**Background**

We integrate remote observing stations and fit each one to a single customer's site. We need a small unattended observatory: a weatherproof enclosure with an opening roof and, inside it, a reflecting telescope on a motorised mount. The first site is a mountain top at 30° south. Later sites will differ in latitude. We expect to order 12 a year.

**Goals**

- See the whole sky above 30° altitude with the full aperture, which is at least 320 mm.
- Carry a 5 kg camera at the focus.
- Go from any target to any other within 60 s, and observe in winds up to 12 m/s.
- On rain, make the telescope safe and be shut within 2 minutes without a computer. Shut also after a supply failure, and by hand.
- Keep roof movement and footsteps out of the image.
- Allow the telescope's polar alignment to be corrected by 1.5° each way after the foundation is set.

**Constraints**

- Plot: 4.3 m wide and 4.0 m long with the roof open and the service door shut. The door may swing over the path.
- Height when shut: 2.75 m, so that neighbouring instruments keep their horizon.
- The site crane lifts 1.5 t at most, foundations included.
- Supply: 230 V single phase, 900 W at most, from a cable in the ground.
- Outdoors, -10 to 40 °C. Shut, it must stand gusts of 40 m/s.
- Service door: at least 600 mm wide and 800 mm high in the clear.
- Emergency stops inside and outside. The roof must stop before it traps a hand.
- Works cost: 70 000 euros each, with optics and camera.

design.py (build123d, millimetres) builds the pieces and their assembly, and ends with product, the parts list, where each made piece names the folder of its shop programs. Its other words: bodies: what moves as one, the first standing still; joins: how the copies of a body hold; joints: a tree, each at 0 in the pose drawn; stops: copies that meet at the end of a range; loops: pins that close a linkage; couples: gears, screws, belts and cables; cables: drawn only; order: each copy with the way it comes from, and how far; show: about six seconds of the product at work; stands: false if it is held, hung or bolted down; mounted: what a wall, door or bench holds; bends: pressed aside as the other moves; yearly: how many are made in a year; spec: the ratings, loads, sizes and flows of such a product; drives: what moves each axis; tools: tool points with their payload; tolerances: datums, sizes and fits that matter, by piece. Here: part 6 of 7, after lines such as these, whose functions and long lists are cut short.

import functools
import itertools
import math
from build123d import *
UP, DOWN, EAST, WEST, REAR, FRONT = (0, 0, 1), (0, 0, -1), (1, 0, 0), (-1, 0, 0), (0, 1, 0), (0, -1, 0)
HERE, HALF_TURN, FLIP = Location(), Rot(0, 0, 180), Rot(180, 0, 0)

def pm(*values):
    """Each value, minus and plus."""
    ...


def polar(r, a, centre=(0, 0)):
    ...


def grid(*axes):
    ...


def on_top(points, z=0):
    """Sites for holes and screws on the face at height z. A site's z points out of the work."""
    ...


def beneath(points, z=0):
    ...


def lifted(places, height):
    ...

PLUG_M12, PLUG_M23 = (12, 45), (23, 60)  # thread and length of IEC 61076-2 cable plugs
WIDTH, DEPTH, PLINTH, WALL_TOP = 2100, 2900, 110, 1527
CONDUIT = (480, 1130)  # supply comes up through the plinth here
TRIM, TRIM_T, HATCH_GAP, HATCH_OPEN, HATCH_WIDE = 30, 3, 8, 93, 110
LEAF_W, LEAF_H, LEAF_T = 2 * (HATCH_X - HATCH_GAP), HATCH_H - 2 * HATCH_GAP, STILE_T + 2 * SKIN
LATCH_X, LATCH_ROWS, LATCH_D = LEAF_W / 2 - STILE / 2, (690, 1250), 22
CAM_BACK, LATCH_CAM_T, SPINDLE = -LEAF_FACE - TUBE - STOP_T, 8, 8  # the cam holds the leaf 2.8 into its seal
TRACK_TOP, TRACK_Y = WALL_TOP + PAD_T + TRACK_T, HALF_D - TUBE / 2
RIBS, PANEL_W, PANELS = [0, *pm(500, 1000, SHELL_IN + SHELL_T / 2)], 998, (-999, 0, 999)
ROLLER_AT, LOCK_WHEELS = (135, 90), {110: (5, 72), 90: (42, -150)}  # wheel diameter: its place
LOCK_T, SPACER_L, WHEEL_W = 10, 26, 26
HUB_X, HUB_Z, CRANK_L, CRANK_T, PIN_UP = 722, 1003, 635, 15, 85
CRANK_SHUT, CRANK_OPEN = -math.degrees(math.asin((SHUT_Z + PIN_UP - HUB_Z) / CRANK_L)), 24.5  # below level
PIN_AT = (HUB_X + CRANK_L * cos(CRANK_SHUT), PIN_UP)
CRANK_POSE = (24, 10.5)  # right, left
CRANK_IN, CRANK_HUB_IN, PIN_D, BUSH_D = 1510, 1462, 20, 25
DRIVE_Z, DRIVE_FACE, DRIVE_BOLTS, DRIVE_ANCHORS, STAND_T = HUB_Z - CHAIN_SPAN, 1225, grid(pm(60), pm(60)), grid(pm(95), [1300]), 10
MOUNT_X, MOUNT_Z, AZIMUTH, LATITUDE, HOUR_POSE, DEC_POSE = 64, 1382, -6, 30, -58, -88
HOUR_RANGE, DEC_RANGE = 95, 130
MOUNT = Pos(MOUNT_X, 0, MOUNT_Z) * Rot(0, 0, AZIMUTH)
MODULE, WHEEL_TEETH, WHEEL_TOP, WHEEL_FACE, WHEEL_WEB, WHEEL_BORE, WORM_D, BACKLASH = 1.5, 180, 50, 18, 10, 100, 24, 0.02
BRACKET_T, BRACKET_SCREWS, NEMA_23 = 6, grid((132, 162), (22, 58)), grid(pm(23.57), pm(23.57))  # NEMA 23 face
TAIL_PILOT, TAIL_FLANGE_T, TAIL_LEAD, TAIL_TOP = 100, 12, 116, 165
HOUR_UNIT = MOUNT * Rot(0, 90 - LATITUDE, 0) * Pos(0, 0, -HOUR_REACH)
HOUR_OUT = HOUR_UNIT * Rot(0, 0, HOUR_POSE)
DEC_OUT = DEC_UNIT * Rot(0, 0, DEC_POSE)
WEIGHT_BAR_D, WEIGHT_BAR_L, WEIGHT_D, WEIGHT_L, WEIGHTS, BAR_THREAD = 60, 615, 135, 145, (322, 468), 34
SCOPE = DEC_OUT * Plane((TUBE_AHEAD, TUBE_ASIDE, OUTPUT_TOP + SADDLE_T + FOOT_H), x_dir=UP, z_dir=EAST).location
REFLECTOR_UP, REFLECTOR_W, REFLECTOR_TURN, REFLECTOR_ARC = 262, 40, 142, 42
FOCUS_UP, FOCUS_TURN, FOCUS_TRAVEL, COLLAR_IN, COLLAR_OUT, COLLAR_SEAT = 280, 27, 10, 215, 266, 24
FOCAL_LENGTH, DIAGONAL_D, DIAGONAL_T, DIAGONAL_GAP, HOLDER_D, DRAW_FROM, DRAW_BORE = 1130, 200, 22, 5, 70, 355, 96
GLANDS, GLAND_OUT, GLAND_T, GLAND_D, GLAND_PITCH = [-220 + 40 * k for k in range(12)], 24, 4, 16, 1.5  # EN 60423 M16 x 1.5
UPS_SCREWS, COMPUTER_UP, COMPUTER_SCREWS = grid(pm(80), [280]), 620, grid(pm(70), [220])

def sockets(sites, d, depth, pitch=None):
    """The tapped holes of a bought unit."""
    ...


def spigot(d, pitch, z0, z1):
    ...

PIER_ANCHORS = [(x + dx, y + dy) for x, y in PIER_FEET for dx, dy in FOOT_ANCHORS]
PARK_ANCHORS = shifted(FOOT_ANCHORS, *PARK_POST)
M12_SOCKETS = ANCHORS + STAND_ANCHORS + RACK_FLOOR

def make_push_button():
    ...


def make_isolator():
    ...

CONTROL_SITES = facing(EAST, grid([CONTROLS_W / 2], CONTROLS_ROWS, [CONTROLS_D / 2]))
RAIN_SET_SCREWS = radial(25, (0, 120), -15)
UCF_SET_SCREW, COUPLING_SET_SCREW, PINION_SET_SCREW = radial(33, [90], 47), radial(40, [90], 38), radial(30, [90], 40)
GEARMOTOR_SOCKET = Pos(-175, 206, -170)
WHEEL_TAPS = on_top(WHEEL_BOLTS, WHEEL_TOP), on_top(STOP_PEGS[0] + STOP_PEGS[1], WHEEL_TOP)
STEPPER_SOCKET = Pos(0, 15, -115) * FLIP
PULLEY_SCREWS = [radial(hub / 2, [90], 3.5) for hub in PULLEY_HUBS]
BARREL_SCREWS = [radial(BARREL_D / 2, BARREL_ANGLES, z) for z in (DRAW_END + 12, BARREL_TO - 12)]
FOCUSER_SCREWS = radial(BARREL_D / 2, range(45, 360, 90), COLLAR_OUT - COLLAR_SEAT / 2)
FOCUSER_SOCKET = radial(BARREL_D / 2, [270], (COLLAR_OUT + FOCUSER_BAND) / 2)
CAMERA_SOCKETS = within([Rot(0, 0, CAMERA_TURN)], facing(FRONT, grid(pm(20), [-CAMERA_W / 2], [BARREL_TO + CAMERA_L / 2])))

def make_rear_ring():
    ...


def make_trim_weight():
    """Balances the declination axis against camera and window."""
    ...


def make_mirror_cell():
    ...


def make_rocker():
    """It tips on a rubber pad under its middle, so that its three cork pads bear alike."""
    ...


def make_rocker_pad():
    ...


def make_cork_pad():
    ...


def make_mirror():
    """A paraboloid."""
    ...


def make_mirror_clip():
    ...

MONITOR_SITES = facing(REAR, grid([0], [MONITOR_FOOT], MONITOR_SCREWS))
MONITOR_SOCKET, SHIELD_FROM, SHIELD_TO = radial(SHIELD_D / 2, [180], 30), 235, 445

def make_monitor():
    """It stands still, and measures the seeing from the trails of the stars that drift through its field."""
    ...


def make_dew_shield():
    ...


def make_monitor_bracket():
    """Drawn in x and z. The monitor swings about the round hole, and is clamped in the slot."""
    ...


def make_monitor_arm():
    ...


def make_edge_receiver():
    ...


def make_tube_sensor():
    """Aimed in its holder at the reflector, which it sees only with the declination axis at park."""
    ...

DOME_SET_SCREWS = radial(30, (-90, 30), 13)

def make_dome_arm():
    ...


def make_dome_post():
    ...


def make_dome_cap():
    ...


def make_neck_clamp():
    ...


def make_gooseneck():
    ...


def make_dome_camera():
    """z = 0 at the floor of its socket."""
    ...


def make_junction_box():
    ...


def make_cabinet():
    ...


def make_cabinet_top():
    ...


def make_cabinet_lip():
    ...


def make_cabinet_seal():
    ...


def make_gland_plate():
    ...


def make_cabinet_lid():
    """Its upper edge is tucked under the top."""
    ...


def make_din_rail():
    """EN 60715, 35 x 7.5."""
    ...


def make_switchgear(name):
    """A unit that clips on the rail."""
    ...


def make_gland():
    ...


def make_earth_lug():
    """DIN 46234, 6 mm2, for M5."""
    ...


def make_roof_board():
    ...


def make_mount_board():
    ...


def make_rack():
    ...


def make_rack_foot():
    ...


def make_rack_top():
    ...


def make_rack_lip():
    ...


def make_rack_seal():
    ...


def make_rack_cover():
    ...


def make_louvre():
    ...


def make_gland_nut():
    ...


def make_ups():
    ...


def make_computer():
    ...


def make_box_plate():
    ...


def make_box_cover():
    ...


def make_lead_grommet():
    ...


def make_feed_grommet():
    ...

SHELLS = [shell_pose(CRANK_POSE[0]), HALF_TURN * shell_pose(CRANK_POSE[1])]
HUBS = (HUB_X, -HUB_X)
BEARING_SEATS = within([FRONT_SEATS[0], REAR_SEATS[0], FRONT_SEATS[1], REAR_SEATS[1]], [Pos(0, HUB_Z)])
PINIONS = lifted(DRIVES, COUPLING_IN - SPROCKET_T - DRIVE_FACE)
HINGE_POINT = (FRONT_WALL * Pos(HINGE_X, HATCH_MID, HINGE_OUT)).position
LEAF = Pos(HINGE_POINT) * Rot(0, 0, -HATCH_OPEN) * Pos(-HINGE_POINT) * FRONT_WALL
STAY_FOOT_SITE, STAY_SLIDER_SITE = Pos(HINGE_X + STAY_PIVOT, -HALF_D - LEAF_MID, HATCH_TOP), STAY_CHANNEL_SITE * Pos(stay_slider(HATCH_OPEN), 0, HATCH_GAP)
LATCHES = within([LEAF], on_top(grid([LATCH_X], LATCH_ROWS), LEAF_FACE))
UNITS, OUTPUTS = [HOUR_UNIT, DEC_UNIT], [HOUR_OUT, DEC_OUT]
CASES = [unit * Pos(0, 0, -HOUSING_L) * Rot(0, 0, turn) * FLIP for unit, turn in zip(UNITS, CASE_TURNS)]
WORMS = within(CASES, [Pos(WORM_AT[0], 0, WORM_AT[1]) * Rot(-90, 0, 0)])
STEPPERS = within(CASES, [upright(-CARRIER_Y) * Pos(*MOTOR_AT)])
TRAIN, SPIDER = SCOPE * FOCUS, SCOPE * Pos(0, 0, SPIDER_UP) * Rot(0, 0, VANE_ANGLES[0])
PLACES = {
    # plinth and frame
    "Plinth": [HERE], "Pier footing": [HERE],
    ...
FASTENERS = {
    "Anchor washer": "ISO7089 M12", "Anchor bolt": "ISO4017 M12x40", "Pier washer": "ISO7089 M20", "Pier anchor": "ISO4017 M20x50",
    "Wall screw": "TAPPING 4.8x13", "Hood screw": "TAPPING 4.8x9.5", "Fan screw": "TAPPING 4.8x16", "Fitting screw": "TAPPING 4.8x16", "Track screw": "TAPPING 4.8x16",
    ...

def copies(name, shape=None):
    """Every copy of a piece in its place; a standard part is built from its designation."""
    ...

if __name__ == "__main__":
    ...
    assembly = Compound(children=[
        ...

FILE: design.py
        *copies("Diagonal screw"),  # Diagonal screw
        *copies("Holder screw"),  # Holder screw
        *copies("Tilt screw"),  # Tilt screw
        *copies("Rear ring", make_rear_ring()),  # Rear ring
        *copies("Rear ring screw"),  # Rear ring screw
        *copies("Trim weight", make_trim_weight()),  # Trim weight
        *copies("Trim screw"),  # Trim screw
        *copies("Mirror cell", make_mirror_cell()),  # Mirror cell
        *copies("Rocker pad", make_rocker_pad()),  # Rocker pad
        *copies("Rocker", make_rocker()),  # Rocker
        *copies("Cork pad", make_cork_pad()),  # Cork pad
        *copies("Mirror", make_mirror()),  # Mirror
        *copies("Mirror clip", make_mirror_clip()),  # Mirror clip
        *copies("Clip screw"),  # Clip screw
        *copies("Pull screw"),  # Pull screw
        *copies("Push screw"),  # Push screw
        *copies("Seeing monitor", make_monitor()),  # Seeing monitor
        *copies("Dew shield", make_dew_shield()),  # Dew shield
        *copies("Monitor bracket", make_monitor_bracket()),  # Monitor bracket
        *copies("Monitor screw"),  # Monitor screw
        *copies("Monitor arm", make_monitor_arm()),  # Monitor arm
        *copies("Edge receiver", make_edge_receiver()),  # Edge receiver
        *copies("Tube sensor", make_tube_sensor()),  # Tube sensor
        *copies("Bracket screw"),  # Bracket screw
        *copies("Dome arm", make_dome_arm()),  # Dome arm
        *copies("Dome post", make_dome_post()),  # Dome post
        *copies("Dome cap", make_dome_cap()),  # Dome cap
        *copies("Neck clamp", make_neck_clamp()),  # Neck clamp
        *copies("Neck clamp screw"),  # Neck clamp screw
        *copies("Gooseneck", make_gooseneck()),  # Gooseneck
        *copies("Dome camera", make_dome_camera()),  # Dome camera
        *copies("Junction box", make_junction_box()),  # Junction box
        *copies("Neck set screw"),  # Neck set screw
        *copies("Cabinet", make_cabinet()),  # Cabinet
        *copies("Cabinet top", make_cabinet_top()),  # Cabinet top
        *copies("Cabinet lip", make_cabinet_lip()),  # Cabinet lip
        *copies("Cabinet seal", make_cabinet_seal()),  # Cabinet seal
        *copies("Gland plate", make_gland_plate()),  # Gland plate
        *copies("Gland", make_gland()),  # Gland
        *copies("Cabinet lid", make_cabinet_lid()),  # Cabinet lid
        *copies("Lid screw"),  # Lid screw
        *copies("DIN rail", make_din_rail()),  # DIN rail
        *copies("DIN screw"),  # DIN screw
        *copies("Breaker", make_switchgear("Breaker")),  # Breaker
        *copies("Contactor", make_switchgear("Contactor")),  # Contactor
        *copies("Safety relay", make_switchgear("Safety relay")),  # Safety relay
        *copies("Power supply", make_switchgear("Power supply")),  # Power supply
        *copies("Control supply", make_switchgear("Control supply")),  # Control supply
        *copies("Fuse terminals", make_switchgear("Fuse terminals")),  # Fuse terminals
        *copies("Inverter", make_switchgear("Inverter")),  # Inverter
        *copies("Terminal strip", make_switchgear("Terminal strip")),  # Terminal strip
        *copies("Push button", make_push_button()),  # Push button
        *copies("Isolator", make_isolator()),  # Isolator
        *copies("Roof board", make_roof_board()),  # Roof board
        *copies("Mount board", make_mount_board()),  # Mount board
        *copies("Standoff"),  # Standoff
        *copies("Board screw"),  # Board screw
        *copies("Rack", make_rack()),  # Rack
        *copies("Rack foot", make_rack_foot()),  # Rack foot
        *copies("Rack top", make_rack_top()),  # Rack top
        *copies("Rack lip", make_rack_lip()),  # Rack lip
        *copies("Rack seal", make_rack_seal()),  # Rack seal
        *copies("Rack cover", make_rack_cover()),  # Rack cover
        *copies("Rack gland", make_gland()),  # Rack gland
        *copies("Gland nut", make_gland_nut()),  # Gland nut
        *copies("Louvre", make_louvre()),  # Louvre
        *copies("Louvre screw"),  # Louvre screw
        *copies("UPS", make_ups()),  # UPS
        *copies("Computer", make_computer()),  # Computer
        *copies("Rack screw"),  # Rack screw
        *copies("Box plate", make_box_plate()),  # Box plate
        *copies("Box screw"),  # Box screw
        *copies("Box cover", make_box_cover()),  # Box cover
        *copies("Lead grommet", make_lead_grommet()),  # Lead grommet
        *copies("Feed grommet", make_feed_grommet()),  # Feed grommet
        *copies("Earth lug", make_earth_lug()),  # Earth lug
        *copies("Earth nut"),  # Earth nut
        *copies("Main earth stud"),  # Main earth stud
        *copies("Earth stud"),  # Earth stud
        *copies("Earth screw"),  # Earth screw
    ])

# ======================================================================================================== product

def each(*names):
    return [f"{name}-{k + 1}" for name in names for k in range(len(PLACES[name]))]


def some(name, *numbers):
    return [f"{name}-{k}" for k in numbers]


def share(k, *names, of=2):
    """The copies that belong to one of several like assemblies: right then left, front then rear, hour then declination."""
    return [copy for name in names for copy in each(name)[k * len(PLACES[name]) // of:(k + 1) * len(PLACES[name]) // of]]


def place_of(copy):
    name, number = copy.rsplit("-", 1)
    return PLACES[name][int(number) - 1]


def spot(frame, *point):
    return [round(c, 4) for c in (frame * Pos(*point)).position]


def aim(frame, way=UP):
    return [round(c, 6) for c in (frame * Pos(way)).position - frame.position]


# ---- pieces
WHITE, BLACK, MAGENTA, GREEN, BLUE = "#e9e7e4 paint", "#141518 paint", "#b8256f paint", "#3f7f22 paint", "#1d4f9c paint"
SECTION, PLATE, SHEET, COATED = "aluminium 6063-T6", "aluminium 6061-T6", "aluminium 5052-H32", "galvanised steel DX51D"
MILD, STAINLESS, ACETAL, EPDM = "mild steel S235", "stainless steel 304", "acetal (POM)", "rubber EPDM"
MADE = {
    (SECTION, "aluminium"): ["Corner post", "End sole", "End rail", "Side sole", "Side rail", "Side stud", "Rear stud", "Hinge jamb", "Latch jamb", "Sill", "Header", "Cabinet rail", "Monitor arm", "Keeper"],
    (PLATE, "aluminium"): ["Anchor lug", "Corner plug", "Bearing plate", "Outer sleeve", "Inner sleeve", "Mount base", "Worm carrier", "Spring block", "Motor plate", "Altitude bar",
                           "Bearing cap", "Wheel hub", "Head plate"],
    (SHEET, "aluminium"): ["Backing plate", "Hatch stop", "Carrier pad", "Box plate"],
    (SECTION, WHITE): ["Hinge stile", "Latch stile", "Hatch rail", "Stay rail", "Shell rail", "Meeting post", "Shell brace", "Shell tie", "Shell beam", "Rib"],
    (PLATE, WHITE): ["Roller gusset", "Pin gusset"],
    (SHEET, WHITE): ["Hatch trim", "Hood flange", "Hood", "Hood side", "Edge trim", "Skirt", "Ridge cap", "Ridge upstand", "Eye guard", "Ridge plate", "Corner flashing",
                     "Ridge strip", "Eave carrier"],
    (COATED, WHITE): ["Front skin", "Rear skin", "Side skin", "Hatch face", "Hatch back", "Cheek", "Middle panel", "End panel", "Mirrored end panel"],
    (COATED, "zinc steel"): ["Chain guard", "Pinion guard", "Sensor bracket", "Limit cam"],
    ("foam", "#34383b foam"): ["Side lining", "Rear lining", "Corner lining", "Hatch seal", "Meeting seal", "Ridge seal", "Cabinet seal", "Rack seal", "Filter"],
    ("foam", "#7f8b86 foam"): ["Cheek lining"],
    ("foam", "#e9e7e4 foam"): ["Roof insulation"],
    (EPDM, "black rubber"): ["Shaft seal", "Track pad", "Lower seal", "Corner seal", "Eave seal", "Lens gasket", "Lead grommet", "Feed grommet", "Rocker pad"],
    ("cork", "cork"): ["Cork pad"],
    (MILD, "#4b4f52 paint"): ["Track", "Motor stand", "Stand rib", "Torque tube", "Tube flange"],
    (MILD, GREEN): ["Pier foot", "Pier post", "Box post", "Pier brace", "Pier knee", "Pier spur", "Pier rung", "Pier top", "Azimuth lug", "Lock arm", "Lock flange", "Lock tongue"],
    (MILD, "#b9bcbe paint"): ["Park top"],
    (MILD, BLUE): ["Counterweight"],
    (MILD, "#c9ccc9 paint"): ["Cabinet", "Cabinet top", "Cabinet lip", "Gland plate", "Cabinet lid", "Mast", "Mast flange"],
    (MILD, BLACK): ["Rack", "Rack foot", "Rack top", "Rack lip", "Rack cover", "Gooseneck", "Trim weight"],
    ("structural steel S355", MAGENTA): ["Crank", "Crank hub"],
    ("steel C45", "zinc steel"): ["Stub shaft", "Coupling hub", "Chain wheel", "Roller"],
    ("steel C45", "steel"): ["Worm"],
    (STAINLESS, "stainless steel"): ["Keeper post", "Shaft cap", "Shell pin", "Pin washer", "Axle washer", "Axle", "Roller spacer", "Lock spacer", "Wheel stud", "Weight bar", "Lock link"],
    (STAINLESS, BLACK): ["Vane"],
    (ACETAL, "#e4dfcb plastic"): ["Crank bush", "Upper lock wheel", "Lower lock wheel"],
    (SHEET, GREEN): ["Latch bar"],
    (SHEET, MAGENTA): ["Ridge hook"],
    (SECTION, GREEN): ["Dome arm", "Dome post"],
    (PLATE, GREEN): ["Dome cap"],
    (PLATE, MAGENTA): ["Neck clamp"],
    (PLATE, BLUE): ["Mount body", "Base cheek", "Monitor bracket"],
    (PLATE, "#5d7183 paint"): ["Pedestal"],
    (PLATE, BLACK): ["Axis housing", "Deck", "Cover lid", "Tail cover", "Head cheek", "Saddle", "Tube ring", "Tube foot", "Rocker", "Focuser collar", "Spider hub", "Diagonal holder", "Rear ring", "Mirror cell", "Mirror clip",
                     "Lens seat", "Lens retainer", "Diagonal plate", "Diagonal clip"],
    (SHEET, BLACK): ["Cover band", "Service hood", "Cover end", "Tube", "Front cap", "Stop plate"],
    (SECTION, BLACK): ["Camera barrel", "Dew shield"],

    ("aluminium 7075-T6", "aluminium"): ["Axis shaft"],
    ("PA12", "black plastic"): ["Box cover"],
    ("FR4", "green plastic"): ["Roof board", "Mount board"],
}
FOLDERS = {"Pin washer": "end_washer", "Axle washer": "end_washer", "Roller spacer": "axle_spacer", "Lock spacer": "axle_spacer"}


def bought(name, grams, finish, material="steel", threads=None):
    return {"bought": name, "grams": grams, "finish": finish, "material": material, **({"threads": threads} if threads else {})}


def plug_sockets(sites, d=PLUG_M12[0]):
    return sockets(sites, d, 9, 1)


GEARMOTOR = "gear motor 230 V three-phase 250 W, double worm 1500:1, with brake, release lever, hand shaft and encoder"
STEPPER = "closed-loop stepper motor NEMA 23 with driver and encoder, 24 V 70 W, 1.2 N m"
FOCUSER = "motor focuser with lead screw, encoder and RS-485 driver, 24 V 6 W"
ENCODER, FLANGE_BEARING, HINGE, LATCH = "absolute ring encoder 5 V 0.5 W, bore 60", "flange bearing UCF210", "stainless hinge 72 x 60", "quarter-turn latch M22 with T-handle"
AXIS_BEARING, LARGER_BEARING, WORM_BEARING, FAR_BEARING = (f"angular contact ball bearing {size}, sealed" for size in (7014, 7015, 7201, 7200))
STAY, SAFETY_EDGE = "concealed door stay with friction brake 20 N m and end stop", "safety edge 8 x 10, 8.2 kohm"
BARREL_THREAD, NUT_THREAD = spigot(22, 1.5, 0, -22), sockets([Pos(0, 0, 6)], 22, 6, 1.5)
BOUGHT = {
    "Plinth": bought("precast concrete slab with threaded sockets", 1330000, "#55534f concrete", "concrete",
                     sockets(on_top(M12_SOCKETS, PLINTH), 12, 50) + sockets(on_top(PARK_ANCHORS, PLINTH), 20, 50) + sockets(on_top([CONDUIT], PLINTH), GLAND_D, 12, GLAND_PITCH)),
    "Pier footing": bought("precast concrete footing with threaded sockets", 190000, "#55534f concrete", "concrete", sockets(on_top(PIER_ANCHORS, PLINTH), 20, 50)),
    "Jamb hinge": bought(HINGE, 45, "stainless steel"), "Leaf hinge": bought(HINGE, 35, "stainless steel"),
    "Stay channel": bought(STAY, 190, "stainless steel"), "Stay arm": bought(STAY, 125, "stainless steel"), "Stay foot": bought(STAY, 25, "stainless steel"),
    "Floor duct": bought("floor cable cover 70 x 20, 700 long", 380, "grey plastic", "PVC"),
    "Latch body": bought(LATCH, 70, "chrome", "zinc", spigot(LATCH_D, 1.5, 8 - LEAF_T, -LEAF_T - 9)),
    "Latch spindle": bought(LATCH, 190, "chrome", threads=sockets(beneath([(0, 0)], CAM_BACK - LATCH_CAM_T + 0.5), 5, 11)),
    "Latch cam": bought("ramped cam with inside handle for a quarter-turn latch, 8 mm square", 230, "stainless steel"),
    "Latch nut": bought("ring nut M22 x 1.5", 10, "zinc steel", threads=NUT_THREAD), "Button nut": bought("ring nut M22 x 1.5", 10, "zinc steel", threads=NUT_THREAD),
    "Hatch sensor": bought("inductive safety sensor M12, range 4 mm, 24 V 0.3 W", 25, "stainless steel", threads=spigot(12, 1, 0, -34)),
    "Limit sensor": bought("inductive sensor M12, range 4 mm, 24 V 0.3 W", 30, "stainless steel", threads=spigot(12, 1, 0, -24)),
    "Park sensor": bought("photoelectric sensor 24 V 0.6 W", 60, "black plastic", "ABS"),
    "Tube sensor": bought("retro-reflective photoelectric sensor with holder, 24 V 0.6 W", 90, "black plastic", "ABS"),
    "Park reflector": bought("self-adhesive reflective tape 40 wide", 4, "white plastic", "PVC"),
    "Post edge": bought(f"{SAFETY_EDGE}, 860 long", 70, "black rubber", "rubber"), "Ridge edge": bought(f"{SAFETY_EDGE}, 2880 long", 230, "black rubber", "rubber"),
    "Edge sender": bought("radio transmitter for safety edges, with its own battery, 3 V 0.01 W", 110, "grey plastic", "PC"),
    "Edge receiver": bought("radio receiver for safety edges, two channels, 24 V 1 W", 130, "black plastic", "PC"),
    "Control station": bought("push button box IP65, four places", 260, "#d9b21c plastic", "PC", sockets(CONTROL_SITES, 22, 22, 1.5)),
    "Plug": bought("cable plug M12, keyed, IP67", 18, "black plastic", "PA6", spigot(PLUG_M12[0], 1, 0, -8)),
    "Motor plug": bought("hybrid cable plug M23, keyed, IP67", 110, "black plastic", "zinc", spigot(PLUG_M23[0], 1, 0, -8)),
    "Fan": bought("fan 200 mm with finger guard, 24 V 12 W", 900, "black plastic", "PBT-GF30"),
    "Stop surround": bought("emergency stop legend disc 60 mm", 5, "#e2b416 plastic", "PC"),
    "Stop button": bought("emergency stop button 22 mm, two break contacts 24 V 3 A", 70, "#c0281e plastic", "PA6", BARREL_THREAD),
    "Key switch": bought("key switch 22 mm, three positions, 24 V 3 A", 60, "#4d5054 plastic", "PA6", BARREL_THREAD),
    "Push button": bought("push button 22 mm, 24 V 3 A", 40, "black plastic", "PA6", BARREL_THREAD),
    "Isolator": bought("lockable main switch, two poles and auxiliary contact, 230 V 16 A", 110, "#c0281e plastic", "PA6", BARREL_THREAD),
    "Warning lamp": bought("LED warning lamp with buzzer, 24 V 3 W", 120, "#7c3548 plastic", "PC"),
    "Wall bush": bought("rubber cable bush for an 8 mm hole, cut to length", 3, "black rubber", "rubber EPDM"),
    "Rain sensor": bought("heated rain sensor 24 V 4 W", 300, "#d5d7d6 plastic", "ASA", sockets(RAIN_SET_SCREWS, 8, 8)),
    "Buffer": bought("rubber buffer sleeve 44 x 20 x 70", 115, "black rubber", "rubber"),
    "Bearing housing": bought(FLANGE_BEARING, 1750, "#28486b paint", "cast iron"),
    "Bearing insert": bought(FLANGE_BEARING, 750, "steel", threads=sockets(UCF_SET_SCREW, 8, 8)),
    "Coupling key": bought("parallel key DIN 6885 A 14 x 9", 52, "steel"), "Crank key": bought("parallel key DIN 6885 A 14 x 9", 52, "steel"),
    "Pinion key": bought("parallel key DIN 6885 A 10 x 8", 38, "steel"),
    "Chain": bought("roller chain 16B-1, 84 links", 5800, "blackened steel"),
    "Chain pinion": bought("sprocket 16B-1, 13 teeth, bore 35 with keyway", 1550, "blackened steel", threads=sockets(PINION_SET_SCREW, 8, 12.5)),
    "Gearmotor": bought(GEARMOTOR, 27000, "#33506e paint", "aluminium A380", sockets(on_top(DRIVE_BOLTS), 10, 22) + plug_sockets([GEARMOTOR_SOCKET], PLUG_M23[0])),
    "Gearmotor shaft": bought(GEARMOTOR, 1600, "steel"),
    "Distributor": bought("sensor and actuator distributor, ten M12 ports, 24 V 4 A", 320, "#d9b21c plastic", "PA6"),
    "Eye bolt": bought("stainless eye bolt M8 x 65", 60, "stainless steel", threads=spigot(8, 1.25, -35, -65)),
    "Eye sleeve": bought("stainless spacer 8.4 x 12 x 48", 22, "stainless steel"), "Base washer": bought("heavy washer DIN 7349 M12", 27, "stainless steel"),
    "Roller inner ring": {"bought": "BEARING 6204"}, "Roller outer ring": {"bought": "BEARING 6204"},
    "Worm inner ring": bought(WORM_BEARING, 14, "steel"), "Worm outer ring": bought(WORM_BEARING, 23, "steel"),
    "Far inner ring": bought(FAR_BEARING, 11, "steel"), "Far outer ring": bought(FAR_BEARING, 19, "steel"),
    "Front inner ring": bought(LARGER_BEARING, 255, "steel"), "Front outer ring": bought(LARGER_BEARING, 385, "steel"),
    "Worm wheel": bought("throated worm wheel for telescope drives, module 1.5, 180 teeth, bored and tapped to order", 5400, "bronze", "phosphor bronze",
                         sockets(WHEEL_TAPS[0], 6, WHEEL_WEB) + sockets(WHEEL_TAPS[1], 8, WHEEL_WEB)),
    "Spring plunger": bought("spring plunger M16 with thread lock, 260 N", 40, "stainless steel", threads=spigot(16, 2, 1.5, 36)),
    "Axis inner ring": bought(AXIS_BEARING, 240, "steel"), "Axis outer ring": bought(AXIS_BEARING, 360, "steel"),
    "Bearing shim": bought("peelable shim ring 105 x 115 x 0.5", 6, "stainless steel"), "Worm shim": bought("peelable shim ring 26 x 32 x 0.5", 1, "stainless steel"),
    "Lock nut": bought("self-locking bearing nut KMK14, M70 x 2", 240, "steel", threads=sockets([Pos(0, 0, 12)], 70, 12, 2)),
    "Stop pin": bought("grooved pin ISO 8740 12 x 40", 35, "steel"), "Stop buffer": bought("rubber buffer sleeve 20 x 12 x 23", 6, "black rubber", "rubber"),
    "Stepper": bought(STEPPER, 1050, "black paint", threads=sockets(on_top(NEMA_23), 4, 10) + plug_sockets([STEPPER_SOCKET])), "Stepper rotor": bought(STEPPER, 350, "steel"),
    "Worm pulley": bought("timing pulley HTD 3M, 48 teeth, bore 10", 55, "aluminium", PLATE, sockets(PULLEY_SCREWS[0], 4, 8)),
    "Motor pulley": bought("timing pulley HTD 3M, 20 teeth, bore 8", 12, "aluminium", PLATE, sockets(PULLEY_SCREWS[1], 4, 5)),
    "Belt": bought("timing belt HTD 3M, 246 long, 9 wide", 6, "black rubber", "rubber"),
    "Encoder stator": bought(ENCODER, 180, "black plastic", PLATE), "Encoder rotor": bought(ENCODER, 120, "stainless steel"),
    "Corrector": bought("meniscus window 396 mm, coated glass", 3700, "#2b2a2e glass", "glass"),
    "Mirror": bought(f"paraboloid primary mirror 380 mm f/3, focal length {FOCAL_LENGTH} mm +-3, aluminised glass", 10500, "chrome", "glass"),
    "Diagonal": bought("elliptical flat mirror 200 mm, aluminised glass", 2170, "chrome", "glass"),
    "Extender": bought("2x extender and field corrector in its cell, M96 x 1", 480, "clear", "glass", spigot(DRAW_BORE, 1, 0, 12)),
    "Focuser": bought(FOCUSER, 2600, BLACK, PLATE, plug_sockets(FOCUSER_SOCKET) + sockets(lifted(FOCUSER_SCREWS, -7.1), 6, 12)),
    "Draw tube": bought(FOCUSER, 1400, BLACK, PLATE, sockets(lifted(BARREL_SCREWS[0], -4.1), 5, 11) + sockets(beneath([(0, 0)], DRAW_FROM), DRAW_BORE, 32, 1)),
    "Camera": bought("cooled Ethernet camera with filter wheel, 24 V 40 W", 3300, BLACK, PLATE, sockets(lifted(BARREL_SCREWS[1], -4.1), 5, 11) + plug_sockets(CAMERA_SOCKETS)),
    "Seeing monitor": bought("drift-scan seeing monitor, 110 mm lens with camera, PoE 5 W", 3200, BLACK, PLATE, sockets(MONITOR_SITES, 8, 14) + plug_sockets(MONITOR_SOCKET)),
    "Dome camera": bought("pendant dome camera, PoE 9 W", 1700, BLACK, "aluminium A380", sockets(DOME_SET_SCREWS, 8, 13)),
    "Junction box": bought("junction box IP66 with surge protector", 380, "black plastic", "PC"),
    **dict.fromkeys(("Gland", "Deck gland", "Rack gland"), bought("cable gland M16 x 1.5", 9, "grey plastic", "PA6", spigot(GLAND_D, GLAND_PITCH, 0, -8))),
    "Earth lug": bought("ring cable lug DIN 46234, 6 mm2, M5", 2, "zinc steel", "copper"),
    "DIN rail": bought("mounting rail EN 60715 35 x 7.5, 240 long", 80, "zinc steel"),
    "Breaker": bought("residual current circuit breaker with overcurrent trip, 230 V 10 A, 30 mA", 200, "#d5d7d6 plastic", "PA6"),
    "Contactor": bought("contactor, four poles and mirror contact, 230 V 9 A, coil 24 V 3 W", 380, "#d5d7d6 plastic", "PA6"),
    "Safety relay": bought("programmable safety relay 24 V 3 W, two channels, 16 inputs", 300, "#d9b21c plastic", "PA6"),
    "Power supply": bought("power supply 230 V to 24 V 10 A", 1000, "aluminium", SHEET),
    "Control supply": bought("power supply 230 V to 24 V 5 A", 600, "aluminium", SHEET),
    "Fuse terminals": bought("four fuse terminals 24 V, with fuses of 2, 2, 4 and 8 A", 80, "grey plastic", "PA6"),
    "Inverter": bought("frequency inverter 230 V 370 W with brake output", 900, "#3b3e42 plastic", "PC"),
    "Terminal strip": bought("terminal strip 2.5 mm2 with earth terminals", 350, "grey plastic", "PA6"),
    "Gland nut": bought("lock nut M16 x 1.5 for a cable gland", 2, "grey plastic", "PA6", sockets([Pos(0, 0, 5)], GLAND_D, 5, GLAND_PITCH)),
    "Louvre": bought("louvred vent with filter mat 150 x 150, IP54", 130, "black plastic", "ABS"),
    "UPS": bought("uninterruptible power supply 230 V 1000 W with battery and remote off", 13000, BLACK, threads=sockets(beneath(UPS_SCREWS), 5, 12)),
    "Computer": bought("fanless computer with PoE switch, 230 V 60 W", 3000, BLACK, PLATE, sockets(beneath(COMPUTER_SCREWS), 5, 12)),
}
PIECES = {name: {"folder": FOLDERS.get(name, name.lower().replace(" ", "_")), "material": material, "finish": finish} for (material, finish), names in MADE.items() for name in names}
ZINC_PLATED = ("Anchor", "Pier", "Bearing", "Coupling", "Cam bolt", "Stand", "Jack", "Insert", "Pinion")  # plated steel, the bolts of grade 8.8; all other fasteners are A2
PIECES |= BOUGHT | {name: {"bought": designation, "finish": "zinc steel" if name.startswith(ZINC_PLATED) else "stainless steel"} for name, designation in FASTENERS.items()}
THREAD_LOCKED = ("Axle screw", "Pin screw", "Cam screw", "Hub screw", "Barrel screw", "Rear ring screw", "Post screw", "Keeper screw", "Track bolt", "Stop peg", "Shaft cap screw", "Coupling bolt",
                 "Cam bolt", "Coupling set screw", "Pinion set screw", "Worm pulley screw", "Motor pulley screw", "Weight bar", "Weight screw", "Mesh stop screw", "Access plug",
                 "Seat screw", "Diagonal screw", "Tail end screw", "Wheel screw", "Focuser screw", "Link bolt", "Cover screw")  # they turn, or have a short grip
PIECES |= {name: PIECES[name] | {"secured": "thread lock"} for name in THREAD_LOCKED}
PIECES["Weight bar"]["threads"] = spigot(24, 3, -6, -BAR_THREAD)
PIECES["Tail cover"]["threads"] = sockets([Pos(0, 0, TAIL_TOP)], 24, TAIL_TOP - TAIL_LEAD - 14)

# ---- bodies
SIDES, AXES, ENDS = ("right", "left"), ("hour", "declination"), ("front", "rear")
CROSS_SHAFT = ("Bearing insert", "Insert set screw", "Stub shaft", "Coupling key", "Crank key", "Coupling hub", "Coupling set screw", "Torque tube", "Tube flange", "Coupling bolt", "Cam bolt",
               "Chain wheel", "Limit cam", "Crank", "Crank hub", "Crank bush")
BOTH_SHELLS = ("Shell rail", "Meeting post", "Shell brace", "Shell tie", "Shell beam", "Rib", "Roller gusset", "Pin gusset", "Cheek", "Cheek lining", "Edge trim", "Skirt", "Skirt screw",
               "Middle panel", "End panel", "Mirrored end panel", "Roof insulation", "Ridge screw", "Eave screw", "Eye bolt", "Eye sleeve", "Eye nut", "Lower seal", "Eave carrier", "Eave seal", "Meeting seal",
               "Shell pin", "Pin nut", "Pin washer", "Pin screw", "Axle", "Axle bolt", "Axle nut", "Roller inner ring", "Roller spacer", "Lock spacer", "Axle washer", "Axle screw")
ONE_SHELL = (("Ridge cap", "Ridge strip", "Eye guard", "Ridge hook", "Lock arm", "Lock flange", "Lock link", "Link bolt", "Wheel stud", "Stud nut"),
             ("Ridge upstand", "Ridge seal", "Ridge plate", "Corner flashing", "Corner seal", "Latch bar", "Lock tongue", "Post edge", "Ridge edge", "Edge sender"))
AXIS_CASE = ("Axis housing", "Housing screw", "Outer sleeve", "Axis outer ring", "Bearing shim", "Deck", "Deck screw", "Deck gland", "Stop pin", "Stop buffer", "Worm carrier", "Carrier screw",
             "Worm shim", "Worm outer ring", "Far outer ring", "Motor plate", "Motor plate screw", "Stepper", "Stepper screw", "Belt", "Cover band", "Cover end", "Cover lid", "Cover screw",
             "Encoder stator", "Encoder screw", "Tail cover", "Tail screw", "Front outer ring", "Access plug", "Carrier pad", "Spring block", "Block screw", "Spring plunger",
             "Mesh stop screw", "Service hood", "Service screw", "Bearing cap", "Cap screw")
AXIS_OUTPUT = ("Axis inner ring", "Front inner ring", "Inner sleeve", "Axis shaft", "Lock nut", "Worm wheel", "Wheel screw", "Stop peg", "Encoder rotor", "Flange screw", "Wheel hub", "Tail end screw", "Hub dowel")
TELESCOPE = ("Saddle", "Ring screw", "Tube ring", "Tube foot", "Tube", "Front cap", "Lens gasket", "Corrector", "Focuser collar", "Focuser", "Focuser screw", "Spider hub", "Vane",
             "Hub screw", "Vane screw", "Vane nut", "Diagonal holder", "Diagonal", "Holder screw", "Tilt screw", "Rear ring", "Rear ring screw", "Mirror cell", "Cork pad", "Mirror",
             "Mirror clip", "Clip screw", "Pull screw", "Push screw", "Park reflector", "Lens seat", "Seat screw", "Lens retainer", "Retainer screw", "Diagonal plate", "Diagonal clip",
             "Diagonal screw", "Trim weight", "Trim screw", "Rocker", "Rocker pad")
BODIES = {
    "frame": each("Plinth"),
    "hatch": each("Hinge stile", "Latch stile", "Hatch rail", "Stay rail", "Stay channel", "Hatch face", "Hatch back", "Leaf hinge", "Latch body", "Latch nut") + share(1, "Hinge screw", "Stay screw"),
    "hatch stay": each("Stay arm"),
    "hour": share(0, *AXIS_OUTPUT) + share(1, *AXIS_CASE) + each("Head plate", "Head cheek", "Head screw", "Weight bar", "Counterweight", "Weight screw")
    + ["Shaft cap-5", "Shaft cap screw-5", "Plug-2"] + some("Dowel", 1, 3, 4, 5, 6),
    "declination": share(1, *AXIS_OUTPUT) + each(*TELESCOPE) + ["Dowel-2", "Plug-3"],
    "focus": each("Draw tube", "Extender", "Camera barrel", "Camera", "Barrel screw") + some("Plug", 4, 5),
}


def hinge(name, on, frame, limits=None, way=UP, **more):
    return {"name": name, "type": "hinge", "on": on, "moves": name, "at": spot(frame), "axis": aim(frame, way), **({"range": limits} if limits else {}), **more}


JOINTS = [hinge("hatch", "frame", Pos(HINGE_POINT), [-HATCH_OPEN, HATCH_WIDE - HATCH_OPEN], DOWN, holds_by=["Stay arm-1", "Stay channel-1"]),
          hinge("hatch stay", "frame", STAY_FOOT_SITE * Pos(0, 0, -3))]
LOOPS = [{"between": ["hatch", "hatch stay"], "type": "slot", "at": spot(STAY_SLIDER_SITE, 0, 0, -HATCH_GAP - 6), "axis": UP, "along": aim(LEAF, EAST)}]
COUPLES, MOTORS = [], []
for k, side in enumerate(SIDES):
    crank, shell, pinion, outward = f"{side} crank", f"{side} shell", f"{side} pinion", (REAR, FRONT)[k]
    BODIES[crank] = share(k, *CROSS_SHAFT) + [f"{name}-{2 * k + n}" for name in ("Shaft cap", "Shaft cap screw") for n in (1, 2)]
    BODIES[shell] = share(k, *BOTH_SHELLS) + each(*ONE_SHELL[k])
    BODIES[pinion] = share(k, "Gearmotor shaft", "Chain pinion", "Pinion key", "Pinion set screw")
    JOINTS += [hinge(crank, "frame", Pos(HUBS[k], 0, HUB_Z), [round(end - CRANK_POSE[k], 2) for end in (CRANK_SHUT, CRANK_OPEN)], outward),
               hinge(shell, crank, SHELLS[k] * Pos(PIN_AT[0], -CRANK_IN - CRANK_T / 2, PIN_AT[1]), way=REAR), hinge(pinion, "frame", PINIONS[k])]
    for n, end in enumerate(ENDS):
        BODIES[f"{side} {end} roller"] = share(2 * k + n, "Roller", "Roller outer ring", of=4)
        JOINTS.append(hinge(f"{side} {end} roller", shell, PLACES["Roller"][2 * k + n] * Pos(0, 0, 14)))
    LOOPS.append({"between": ["frame", f"{side} front roller"], "type": "slot", "at": spot(SHELLS[k], ROLLER_AT[0], -TRACK_Y, ROLLER_AT[1]), "axis": REAR, "along": EAST})
    COUPLES.append({"follows": pinion, "drive": crank, "between": share(k, "Chain pinion", "Chain wheel"), "belt": f"Chain-{k + 1}"})
    MOTORS.append({"joint": crank, "by": share(k, "Gearmotor", "Gearmotor shaft"), "rated": 1500, "peak": 2200, "speed": 1.8, "brake": True})
for k, end in enumerate(ENDS):
    for row in ("Upper", "Lower"):
        BODIES[f"{row.lower()} {end} lock wheel"] = share(k, f"{row} lock wheel")
        JOINTS.append(hinge(f"{row.lower()} {end} lock wheel", "right shell", PLACES[f"{row} lock wheel"][k] * Pos(0, 0, WHEEL_W / 2)))
for k, row in enumerate(("lower", "upper")):
    BODIES[f"{row} latch"] = share(k, "Latch spindle", "Latch cam", "Cam screw")
    JOINTS.append(hinge(f"{row} latch", "hatch", LATCHES[k], [0, 90], after={"hatch": -HATCH_OPEN}, holds_by=share(k, "Latch body", "Latch spindle")))
# As on any German mount, the two ranges also reach below the horizon, where walls and pier stand: the controller keeps the tube above 15 degrees
for k, (axis, carrier, travel, pose) in enumerate(zip(AXES, ("frame", "hour"), (HOUR_RANGE, DEC_RANGE), (HOUR_POSE, DEC_POSE))):
    worm, rotor = f"{axis} worm", f"{axis} rotor"
    BODIES[worm] = share(k, "Worm", "Worm inner ring", "Far inner ring", "Worm pulley", "Worm pulley screw")
    BODIES[rotor] = share(k, "Stepper rotor", "Motor pulley", "Motor pulley screw")
    JOINTS += [hinge(axis, carrier, UNITS[k], [-travel - pose, travel - pose]), hinge(worm, carrier, WORMS[k]), hinge(rotor, carrier, STEPPERS[k], way=DOWN)]
    COUPLES += [{"follows": worm, "drive": axis, "ratio": WHEEL_TEETH, "between": share(k, "Worm", "Worm wheel")},
                {"follows": rotor, "drive": worm, "between": share(k, "Motor pulley", "Worm pulley"), "belt": f"Belt-{k + 1}"}]
    MOTORS.append({"joint": axis, "by": share(k, "Stepper", "Stepper rotor"), "rated": 150, "peak": 200, "speed": 5})  # the worm locks itself
JOINTS.append({"name": "focus", "type": "slide", "on": "declination", "moves": "focus", "at": spot(TRAIN, 0, 0, 450), "axis": aim(TRAIN), "range": pm(FOCUS_TRAVEL)})
MOTORS.append({"joint": "focus", "by": ["Focuser-1", "Draw tube-1"], "rated": 200, "peak": 300, "speed": 2})  # the screw locks itself


# ---- joins
def joined(kind, a, b, pairs=None):
    """Joins between the copies of two pieces: as numbered, or shared out evenly."""
    counts = len(PLACES[a]), len(PLACES[b])
    pairs = pairs or [[k * count // max(counts) + 1 for count in counts] for k in range(max(counts))]
    return [[f"{a}-{i}", f"{b}-{j}", kind] for i, j in pairs]


def all_joined(kind, *rows):
    return [join for row in rows for join in joined(kind, *row)]


END_CORNERS, SIDE_CORNERS, ON_FRONT, ON_REAR = [(1, 1), (1, 4), (2, 2), (2, 3)], [(1, 1), (1, 2), (2, 3), (2, 4)], [(1, 1)], [(1, 2), (2, 2)]
END_RIBS = [(1, 6), (2, 7), (3, 13), (4, 14)]
ON_RIGHT, ON_LEFT = [(1, 1), (2, 2)], [(1, 3), (2, 4)]
ROOF_POSTS, MOUNT_POSTS, MIRROR_PADS, FLAT_PADS = range(1, 7), range(7, 11), range(1, 10), range(10, 13)
ROOF_RIBS = {"Middle panel": (1, 2, 3), "End panel": (3, 5, 7), "Mirrored end panel": (2, 4, 6)}
JOINS = all_joined(
    "weld",
    ("Corner plug", "Corner post"), ("Stand rib", "Motor stand"),
    *((f"End {bar}", "Corner post", END_CORNERS) for bar in ("sole", "rail")), *((f"Side {bar}", "Corner post", SIDE_CORNERS) for bar in ("sole", "rail")),
    ("Side stud", "Side sole"), ("Side stud", "Side rail"), ("Rear stud", "End sole", ON_REAR), ("Rear stud", "End rail", ON_REAR),
    *((jamb, bar, ON_FRONT) for jamb in ("Hinge jamb", "Latch jamb") for bar in ("End sole", "End rail", "Sill", "Header", "Hatch stop")),
    ("Cabinet rail", "Rear stud", grid((1, 2), (1, 2))), ("Anchor lug", "Side sole", grid((1, 2, 3), [2]) + grid((4, 5, 6), [1])),
    ("Bearing plate", "Corner post"), ("Bearing plate", "Rear stud", [(2, 1), (3, 2)]), ("Bearing plate", "Latch jamb", [(1, 1)]), ("Bearing plate", "Hinge jamb", [(4, 1)]),
    ("Backing plate", "Corner post", [(1, 1), (2, 4)]), ("Backing plate", "Latch jamb", [(1, 1)]), ("Backing plate", "Hinge jamb", [(2, 1)]),
    *grid(("Hatch rail", "Stay rail"), ("Hinge stile", "Latch stile")), ("Mast", "Mast flange"),
    ("Hood", "Hood flange"), ("Hood side", "Hood"), ("Tube flange", "Torque tube"), ("Crank hub", "Crank"),
    ("Meeting post", "Shell rail"), ("Shell brace", "Meeting post"), ("Shell tie", "Meeting post"), ("Shell tie", "Shell brace"), ("Shell brace", "Rib", END_RIBS),
    ("Roller gusset", "Shell rail"), ("Roller gusset", "Meeting post"), ("Pin gusset", "Shell rail"),
    ("Meeting post", "Shell beam", [(1, 1), (2, 1), (3, 3), (4, 3)]), ("Shell rail", "Shell beam", [(1, 2), (2, 2), (3, 4), (4, 4)]),
    ("Rib", "Shell beam", grid(range(1, 8), (1, 2)) + grid(range(8, 15), (3, 4))), ("Latch bar", "Shell beam", grid((1, 2), [3])), ("Ridge hook", "Shell beam", [(1, 1)]),
    ("Ridge strip", "Shell beam", [(1, 1)]), ("Eave carrier", "Shell beam", [(1, 2), (2, 4)]), ("Azimuth lug", "Pier top"), ("Diagonal plate", "Diagonal holder"),
    ("Pier post", "Pier foot", [(1, 1), (2, 3), (3, 4), (4, 5)]), ("Box post", "Pier foot", [(1, 2)]), ("Pier post", "Pier top", grid((1, 2, 3), [1])), ("Box post", "Pier top"),
    ("Pier post", "Park top", [(4, 1)]), ("Pier rung", "Pier post", grid((1, 2), [1]) + grid((3, 4), (2, 3))), ("Pier rung", "Box post", grid((1, 2), [1])),
    ("Pier brace", "Pier post", [(1, 1), (1, 2), (2, 3)]), ("Pier brace", "Box post", [(2, 1)]), ("Pier knee", "Pier post", [(1, 1)]), ("Pier knee", "Box post", [(2, 1)]),
    ("Pier knee", "Pier top"), ("Pier spur", "Pier brace"), ("Pier spur", "Pier post", [(1, 2), (2, 3)]),
    ("Cover end", "Service hood"), ("Cover lid", "Cover band"), ("Focuser collar", "Tube"), ("Tube ring", "Tube"), ("Tube foot", "Tube"), ("Lock flange", "Lock arm"),
    ("Dome arm", "Side rail", [(1, 1)]), ("Dome post", "Dome arm"), ("Dome cap", "Dome post"), ("Monitor arm", "Side rail", [(1, 2)]),
    ("Cabinet top", "Cabinet"), ("Gland plate", "Cabinet"), ("Rack foot", "Rack"), ("Rack top", "Rack"),
    ("Cabinet lip", "Gland plate", [(1, 1)]), ("Cabinet lip", "Cabinet top", [(2, 1)]),
    ("Rack lip", "Rack foot", [(1, 1)]), ("Rack lip", "Rack top", [(2, 1)]),
) + all_joined(
    "glue",  # skins are bonded with an elastic sealant, which also closes their seams and screw holes
    *((name, "Rib", [(k + 1, k * len(RIBS) + rib) for k in (0, 1) for rib in ribs]) for name, ribs in ROOF_RIBS.items()),
    ("Filter", "Backing plate", [(1, 2), (2, 1)]),  # hook-and-loop tape, so that it can be changed from under the hood
    ("Ridge seal", "Shell beam", [(1, 3)]), ("Lead grommet", "Box plate"), ("Feed grommet", "Box plate"),
    ("Side lining", "Side skin"), ("Rear lining", "Rear skin"), ("Corner lining", "Rear skin"), ("Shaft seal", "Front skin", grid((1, 2), [1])), ("Shaft seal", "Rear skin", grid((3, 4), [1])),
    ("Hatch trim", "Front skin"), ("Hatch seal", "Hatch stop"), ("Track pad", "End rail"),
    *((skin, bar) for skin in ("Hatch face", "Hatch back") for bar in ("Hinge stile", "Latch stile", "Hatch rail", "Stay rail")),
    ("Cheek", "Meeting post"), ("Cheek", "Rib", END_RIBS), ("Cheek lining", "Cheek"), ("Edge trim", "Cheek"), ("Lower seal", "Shell rail"), ("Meeting seal", "Meeting post"),
    ("Eye guard", "Cheek", ON_RIGHT), ("Ridge plate", "Cheek", ON_LEFT), ("Corner flashing", "Cheek", ON_LEFT), ("Corner seal", "Shell rail", ON_LEFT),
    ("Eave seal", "Eave carrier"), ("Roof insulation", "Rib", grid([1], (2, 4)) + grid([2], (3, 5)) + grid([3], (9, 11)) + grid([4], (10, 12))),
    ("Encoder rotor", "Axis shaft"), ("Rocker pad", "Mirror cell"), ("Rocker", "Rocker pad"),
    ("Cork pad", "Rocker", [(pad, (pad + 2) // 3) for pad in MIRROR_PADS]), ("Cork pad", "Diagonal plate", grid(FLAT_PADS, [1])),
    ("Dew shield", "Seeing monitor"), ("Park reflector", "Tube"), ("Cabinet seal", "Cabinet"), ("Rack seal", "Rack"), ("Floor duct", "Plinth"),
    ("Post edge", "Meeting post", ON_LEFT), ("Ridge edge", "Shell beam", [(1, 3)]), ("Edge sender", "Meeting post", [(1, 4)]),
) + all_joined(
    "press",
    ("Crank bush", "Crank"), ("Roller outer ring", "Roller"), ("Axis outer ring", "Axis housing"), ("Front outer ring", "Axis housing"), ("Front inner ring", "Axis shaft"),
    ("Wall bush", "Hinge jamb", [(1, 1)]), ("Wall bush", "Mast flange", [(2, 1)]), ("Stop pin", "Deck"), ("Stop buffer", "Stop pin"), ("Pivot pin", "Pier top"),
    ("Dowel", "Axis shaft", ON_RIGHT), ("Hub dowel", "Axis shaft"), ("Dowel", "Head plate", grid((3, 4), [1])), ("Dowel", "Axis housing", grid((5, 6), [2])),
    ("Worm inner ring", "Worm"), ("Far inner ring", "Worm"), ("Buffer", "Keeper post", [(1, 1), (2, 3), (3, 4), (4, 6)]),
    ("Standoff", "Cabinet", grid(ROOF_POSTS, [1])), ("Standoff", "Box plate", grid(MOUNT_POSTS, [1])),
) + all_joined(
    "snap",
    *((name, "DIN rail", grid(range(1, len(PLACES[name]) + 1), [rail]))
      for name, rail in (("Breaker", 1), ("Contactor", 1), ("Safety relay", 1), ("Inverter", 2), ("Control supply", 5), ("Fuse terminals", 5), ("Power supply", 5))),
    ("Terminal strip", "DIN rail", [(1, 3), (2, 4)]),
)


# ---- order of assembly
def first(*copies):
    return [{"put": list(copies)}]


def bring(copies, way, travel):
    return [{"put": copies, "from": list(way), "travel": travel}]


def fit(copies, travel=80, way=UP):
    """Brings each copy in along an axis of its own; those that come the same way share a step."""
    steps = {}
    for copy in copies:
        steps.setdefault(tuple(aim(place_of(copy), way)), []).append(copy)
    return [step for direction, alike in steps.items() for step in bring(alike, direction, travel)]


def in_turn(copies, travel=80, way=UP):
    return [step for copy in copies for step in fit([copy], travel, way)]


def threaded_in(copies, back, frame, way, travel):
    """Brings each nut or bolt along a way of the frame, then this far along its own axis."""
    return [{"put": [copy], "path": [aim(place_of(copy), (0, 0, back)), aim(frame, Vector(way) * travel)]} for copy in copies]


def group(name, steps, way, travel):
    """Builds something aside, then brings it in."""
    return [{"group": name, "steps": steps}] + bring([f"@{name}"], way, travel)


def pier_steps():
    frame = (first("Pier top-1") + bring(some("Pier post", 1, 2, 3) + ["Box post-1"], DOWN, 100) + bring(some("Pier foot", 1, 2, 3, 4), DOWN, 50)
             + bring(some("Pier rung", 1, 2), WEST, 150) + bring(some("Pier rung", 3, 4), EAST, 150))
    for k, way in enumerate((FRONT, REAR)):
        frame += bring(share(k, "Pier brace", "Pier knee"), way, 150) + bring(share(k, "Pier spur"), way, 150)
    frame += bring(each("Azimuth lug", "Pivot pin"), UP, 50)
    return group("pier", frame, UP, 200) + fit(each("Pier washer")[:-2]) + fit(each("Pier anchor")[:-2])


def park_post_steps():
    post = first("Pier foot-5") + bring(["Pier post-4"], UP, 50) + bring(["Park top-1"], UP, 50) + fit(each("Park sensor")) + fit(each("Park screw"))
    return ([{"group": "park post", "steps": post}, {"put": ["@park post"], "path": [[0, -280, 0], [0, 0, 1600]]}]
            + fit(each("Pier washer")[-2:]) + threaded_in(each("Pier anchor")[-2:], 55, HERE, EAST, 250))


def wall_frame_steps():
    steps = (first("End sole-1") + bring(some("Corner post", 1, 4), FRONT, 100) + bring(each("Side sole"), REAR, 100) + bring(some("Corner post", 2, 3), REAR, 100)
             + bring(["End sole-2"], REAR, 100) + bring(each("Side stud", "Rear stud", "Hinge jamb", "Latch jamb"), UP, 1500) + bring(each("Sill", "Header"), FRONT, 100)
             + bring(each("Cabinet rail"), REAR, 100) + bring(each("Anchor lug"), DOWN, 50) + bring(each("Hatch stop"), UP, 1200) + bring(each("Bearing plate", "Backing plate"), UP, 1200)
             + bring(each("End rail"), UP, 100) + bring(each("Side rail"), UP, 100) + fit(each("Corner plug"), 30))
    return group("wall frame", steps, UP, 1000) + fit(some("Anchor washer", *range(1, 7))) + fit(some("Anchor bolt", *range(1, 7)))


def roof_drive_steps(k):
    mine, out = functools.partial(share, k), (1, -1)[k]
    stand = first(*mine("Motor stand")) + bring(mine("Stand rib"), UP, 250)
    motor = (first(*mine("Gearmotor", "Gearmotor shaft")) + group(f"{SIDES[k]} stand", stand, REAR, 180) + fit(mine("Stand washer")) + fit(mine("Stand bolt"))
             + fit(mine("Jack nut")) + fit(mine("Jack screw")) + fit(mine("Pinion key"), 30, EAST) + fit(mine("Chain pinion")) + fit(mine("Pinion set screw")))
    steps = group(f"{SIDES[k]} gearmotor", motor, UP, 1500) + fit(some("Anchor washer", 7 + 2 * k, 8 + 2 * k)) + fit(some("Anchor bolt", 7 + 2 * k, 8 + 2 * k))
    for n in (2 * k, 2 * k + 1):
        steps += bring(share(n, "Bearing housing", "Bearing insert", of=4), aim(BEARING_SEATS[n]), 100)
    steps += (fit(mine("Bearing bolt")) + fit(mine("Bearing nut")) + fit(mine("Stub shaft"), 260, DOWN) + fit(mine("Insert set screw")) + fit(mine("Coupling key"), 40, EAST)
              + fit(mine("Coupling hub"), 100, DOWN) + fit(mine("Coupling set screw")) + bring(mine("Chain wheel"), FRONT, 60) + bring(mine("Limit cam"), REAR, 60))
    steps += group(f"{SIDES[k]} torque tube", first(*mine("Torque tube")) + fit(mine("Tube flange"), 50), UP, 700)
    for bolt in mine("Coupling bolt", "Cam bolt"):
        away = place_of(bolt).position - Vector(HUBS[k], place_of(bolt).position.Y, HUB_Z)
        steps += threaded_in([bolt], 45, HERE, away.normalized(), 120)
    steps += [{"put": mine("Chain"), "in_place": "opened"}, {"put": mine("Chain guard"), "path": [[0, -25, 0], [0, 0, 15], [0, -675, 0], [0, 0, -275], [800 * out, 0, 0]]}]
    steps += threaded_in(mine("Pinion guard")[:1], -100, HERE, UP, 1500) + threaded_in(mine("Pinion guard")[1:], 100, HERE, UP, 1500)
    steps += threaded_in(mine("Pinion guard screw"), 100, HERE, UP, 1500) + fit(mine("Guard screw")) + fit(mine("Motor plug"), 20)
    sensors = first(*mine("Sensor bracket")) + fit(mine("Limit sensor")) + fit(mine("Limit sensor nut"))
    return steps + group(f"{SIDES[k]} sensors", sensors, DOWN, 300) + fit(mine("Sensor bracket screw")) + fit(mine("Distributor"), 45) + fit(mine("Distributor screw"))


def axis_unit_steps(k):
    mine, name, along, across = functools.partial(share, k), AXES[k], aim(UNITS[k]), aim(CASES[k], EAST)
    rear, front = mine("Axis inner ring", "Axis outer ring"), mine("Front inner ring", "Front outer ring")
    near, far = mine("Worm inner ring", "Worm outer ring"), mine("Far inner ring", "Far outer ring")
    shaft = first(*mine("Axis shaft")) + fit([f"Dowel-{k + 1}"], 20)
    wheel = first(*mine("Wheel hub")) + fit(mine("Worm wheel"), 40, DOWN) + fit(mine("Wheel screw")) + fit(mine("Stop peg"))
    worm = first(*mine("Worm")) + bring(near, aim(WORMS[k], DOWN), 50) + bring(far, aim(WORMS[k]), 30)
    carrier = (first(*mine("Worm carrier")) + group(f"{name} worm", worm, aim(WORMS[k], DOWN), 170) + fit(mine("Worm shim"), 40, DOWN) + fit(mine("Motor plate"), 50) + fit(mine("Motor plate screw"))
               + bring(mine("Stepper", "Stepper rotor"), aim(STEPPERS[k], DOWN), 160) + fit(mine("Stepper screw")) + fit(mine("Worm pulley", "Motor pulley"), 40)
               + fit(mine("Worm pulley screw", "Motor pulley screw")) + [{"put": mine("Belt"), "in_place": "wound"}])  # slipped on with the motor slid in along its slots
    cover = first(*mine("Cover lid")) + fit(mine("Cover band"), 20, DOWN)
    spring = first(*mine("Spring block")) + fit(mine("Spring plunger", "Mesh stop screw"), 40)
    return (first(*mine("Axis housing")) + bring(rear, along, 200) + fit(mine("Outer sleeve", "Inner sleeve"), 180) + bring(front, along, 40) + fit(mine("Bearing shim"), 20)
            + fit(mine("Bearing cap"), 40) + fit(mine("Cap screw")) + group(f"{name} shaft", shaft, along, 320) + fit(mine("Lock nut"), 90) + fit(mine("Access plug"), 20)
            + fit(mine("Deck"), 80) + fit(mine("Deck screw", "Stop pin")) + fit(mine("Stop buffer", "Deck gland"), 30)
            + bring(mine("Encoder stator", "Encoder rotor"), aim(CASES[k]), 70) + fit(mine("Encoder screw")) + group(f"{name} wheel", wheel, aim(CASES[k]), 50) + fit(mine("Tail end screw"))
            + fit(mine("Hub dowel"), 30) + fit(mine("Carrier pad")) + group(f"{name} worm drive", carrier, across, 160) + fit(mine("Carrier screw"))
            + group(f"{name} spring", spring, aim(CASES[k]), 80) + fit(mine("Block screw")) + fit([f"Plug-{k + 1}"], 20)
            + group(f"{name} cover", cover, aim(CASES[k]), 100) + fit(mine("Cover screw")) + fit(mine("Tail cover"), 40) + fit(mine("Tail screw")))


def mount_steps():
    base = (first("Mount base-1") + fit(each("Pedestal")) + fit(each("Mount body")) + fit(each("Body bolt"), 140)
            + bring(["Base cheek-1"], aim(MOUNT, FRONT), 50) + fit(some("Cheek screw", 1, 2, 3)))
    bar = first("Altitude bar-1") + fit(each("Altitude screw"))
    head = first("Head plate-1") + bring(["Head cheek-1"], aim(HOUR_OUT, FRONT), 50) + fit(share(0, "Head screw")) + fit(some("Dowel", 3, 4), 30)
    # Each unit is screwed to the front cheek before the rear one closes the fork. The two axes are set square on the bench.
    axes = (axis_unit_steps(0) + group("head", head, aim(HOUR_OUT), 100) + fit(share(0, "Flange screw"))
            + group("declination unit", axis_unit_steps(1), aim(HOUR_OUT, REAR), 400) + fit(share(2, "Housing screw", of=4)) + fit(some("Dowel", 5, 6), 30)
            + bring(["Head cheek-2"], aim(HOUR_OUT, REAR), 50) + fit(share(1, "Head screw") + share(3, "Housing screw", of=4)))
    return (group("base", base, UP, 700) + fit(each("Base washer"), 30) + threaded_in(each("Base bolt"), 150, HERE, WEST, 700) + fit(each("Azimuth screw"), 40)
            + group("axes", axes, aim(HOUR_UNIT, WEST), 700) + fit(share(0, "Housing screw", of=4)) + group("altitude bar", bar, aim(MOUNT, REAR), 200) + fit(["Cheek screw-4"])
            + bring(["Base cheek-2"], aim(MOUNT, REAR), 50) + fit(share(1, "Cheek screw") + share(1, "Housing screw", of=4))
            + fit(each("Weight bar"), 60) + in_turn(each("Counterweight"), 320) + fit(each("Weight screw")) + fit(["Shaft cap-5"], 30) + fit(["Shaft cap screw-5"], 40)
            + fit(each("Saddle"), 100) + fit(share(1, "Flange screw")))

def telescope_steps():
    diagonal = (first("Diagonal holder-1") + fit(each("Diagonal plate"), 30, DOWN) + fit(some("Cork pad", *FLAT_PADS)) + fit(each("Diagonal"), 30, DOWN)
                + fit(each("Diagonal clip"), 40, DOWN) + fit(each("Diagonal screw"), 50))
    spider = (first("Spider hub-1") + bring(each("Vane"), aim(SCOPE), 50) + fit(each("Hub screw")) + fit(each("Tilt screw"))
              + group("diagonal", diagonal, aim(SCOPE, DOWN), 50) + fit(each("Holder screw")))
    cap = first("Front cap-1") + fit(each("Lens seat")) + fit(each("Seat screw"), 120)
    tube = (first("Tube-1") + fit(["Tube ring-2"], 480, DOWN) + fit(["Tube ring-1"], 210, DOWN) + fit(each("Tube foot"), 50, WEST) + fit(each("Focuser collar"), 50)
            + group("spider", spider, aim(SCOPE), 300) + group("front cap", cap, aim(SCOPE), 100)
            + fit(each("Vane screw")) + threaded_in(each("Vane nut"), 45, SCOPE, DOWN, 820))
    focuser = first("Focuser-1", "Draw tube-1") + fit(each("Extender"), 110, DOWN)
    cell = (first("Mirror cell-1") + fit(each("Rocker pad")) + fit(each("Rocker")) + fit(some("Cork pad", *MIRROR_PADS)) + fit(each("Mirror")) + fit(each("Mirror clip")) + fit(each("Clip screw"))
            + fit(each("Rear ring"), 40, DOWN) + fit(each("Push screw", "Pull screw")) + in_turn(each("Trim weight"), 30) + fit(each("Trim screw")))
    return (group("tube", tube, aim(DEC_OUT), 100) + threaded_in(some("Ring screw", 1, 2), 40, DEC_OUT, WEST, 300) + threaded_in(some("Ring screw", 3, 4), 40, DEC_OUT, EAST, 300)
            + [{"group": "mirror", "steps": cell}, {"put": ["@mirror"], "path": [aim(SCOPE, (0, 0, -115)), aim(SCOPE, (500, 0, 0)), [0, 0, 800]]}] + fit(each("Rear ring screw"))
            + group("focuser", focuser, aim(TRAIN), 50) + in_turn(each("Focuser screw")) + fit(each("Camera barrel"), 220) + fit(each("Camera"), 50) + fit(each("Barrel screw"))
            + fit(some("Plug", 3, 4, 5), 20) + bring(each("Park reflector"), aim(SCOPE, (*polar(1, REFLECTOR_TURN), 0)), 30)
            + in_turn(["Lens gasket-1", "Corrector-1", "Lens gasket-2", "Lens retainer-1"], 50) + fit(each("Retainer screw")))  # once the diagonal is collimated


def service_hood_steps():
    """They go on last, when the mesh has been set with the telescope's load on it."""
    steps = []
    for k, case in enumerate(CASES):
        hood = first(f"Service hood-{k + 1}") + fit([f"Cover end-{k + 1}"], 20, EAST)
        steps += group(f"{AXES[k]} hood", hood, aim(case, EAST), 200) + fit(share(k, "Service screw"), 20)
    return steps


def earth_stud_steps(k, stud, travel=20):
    return fit([stud], 30) + fit([f"Earth lug-{k}"], travel) + fit([f"Earth nut-{k}"], travel)
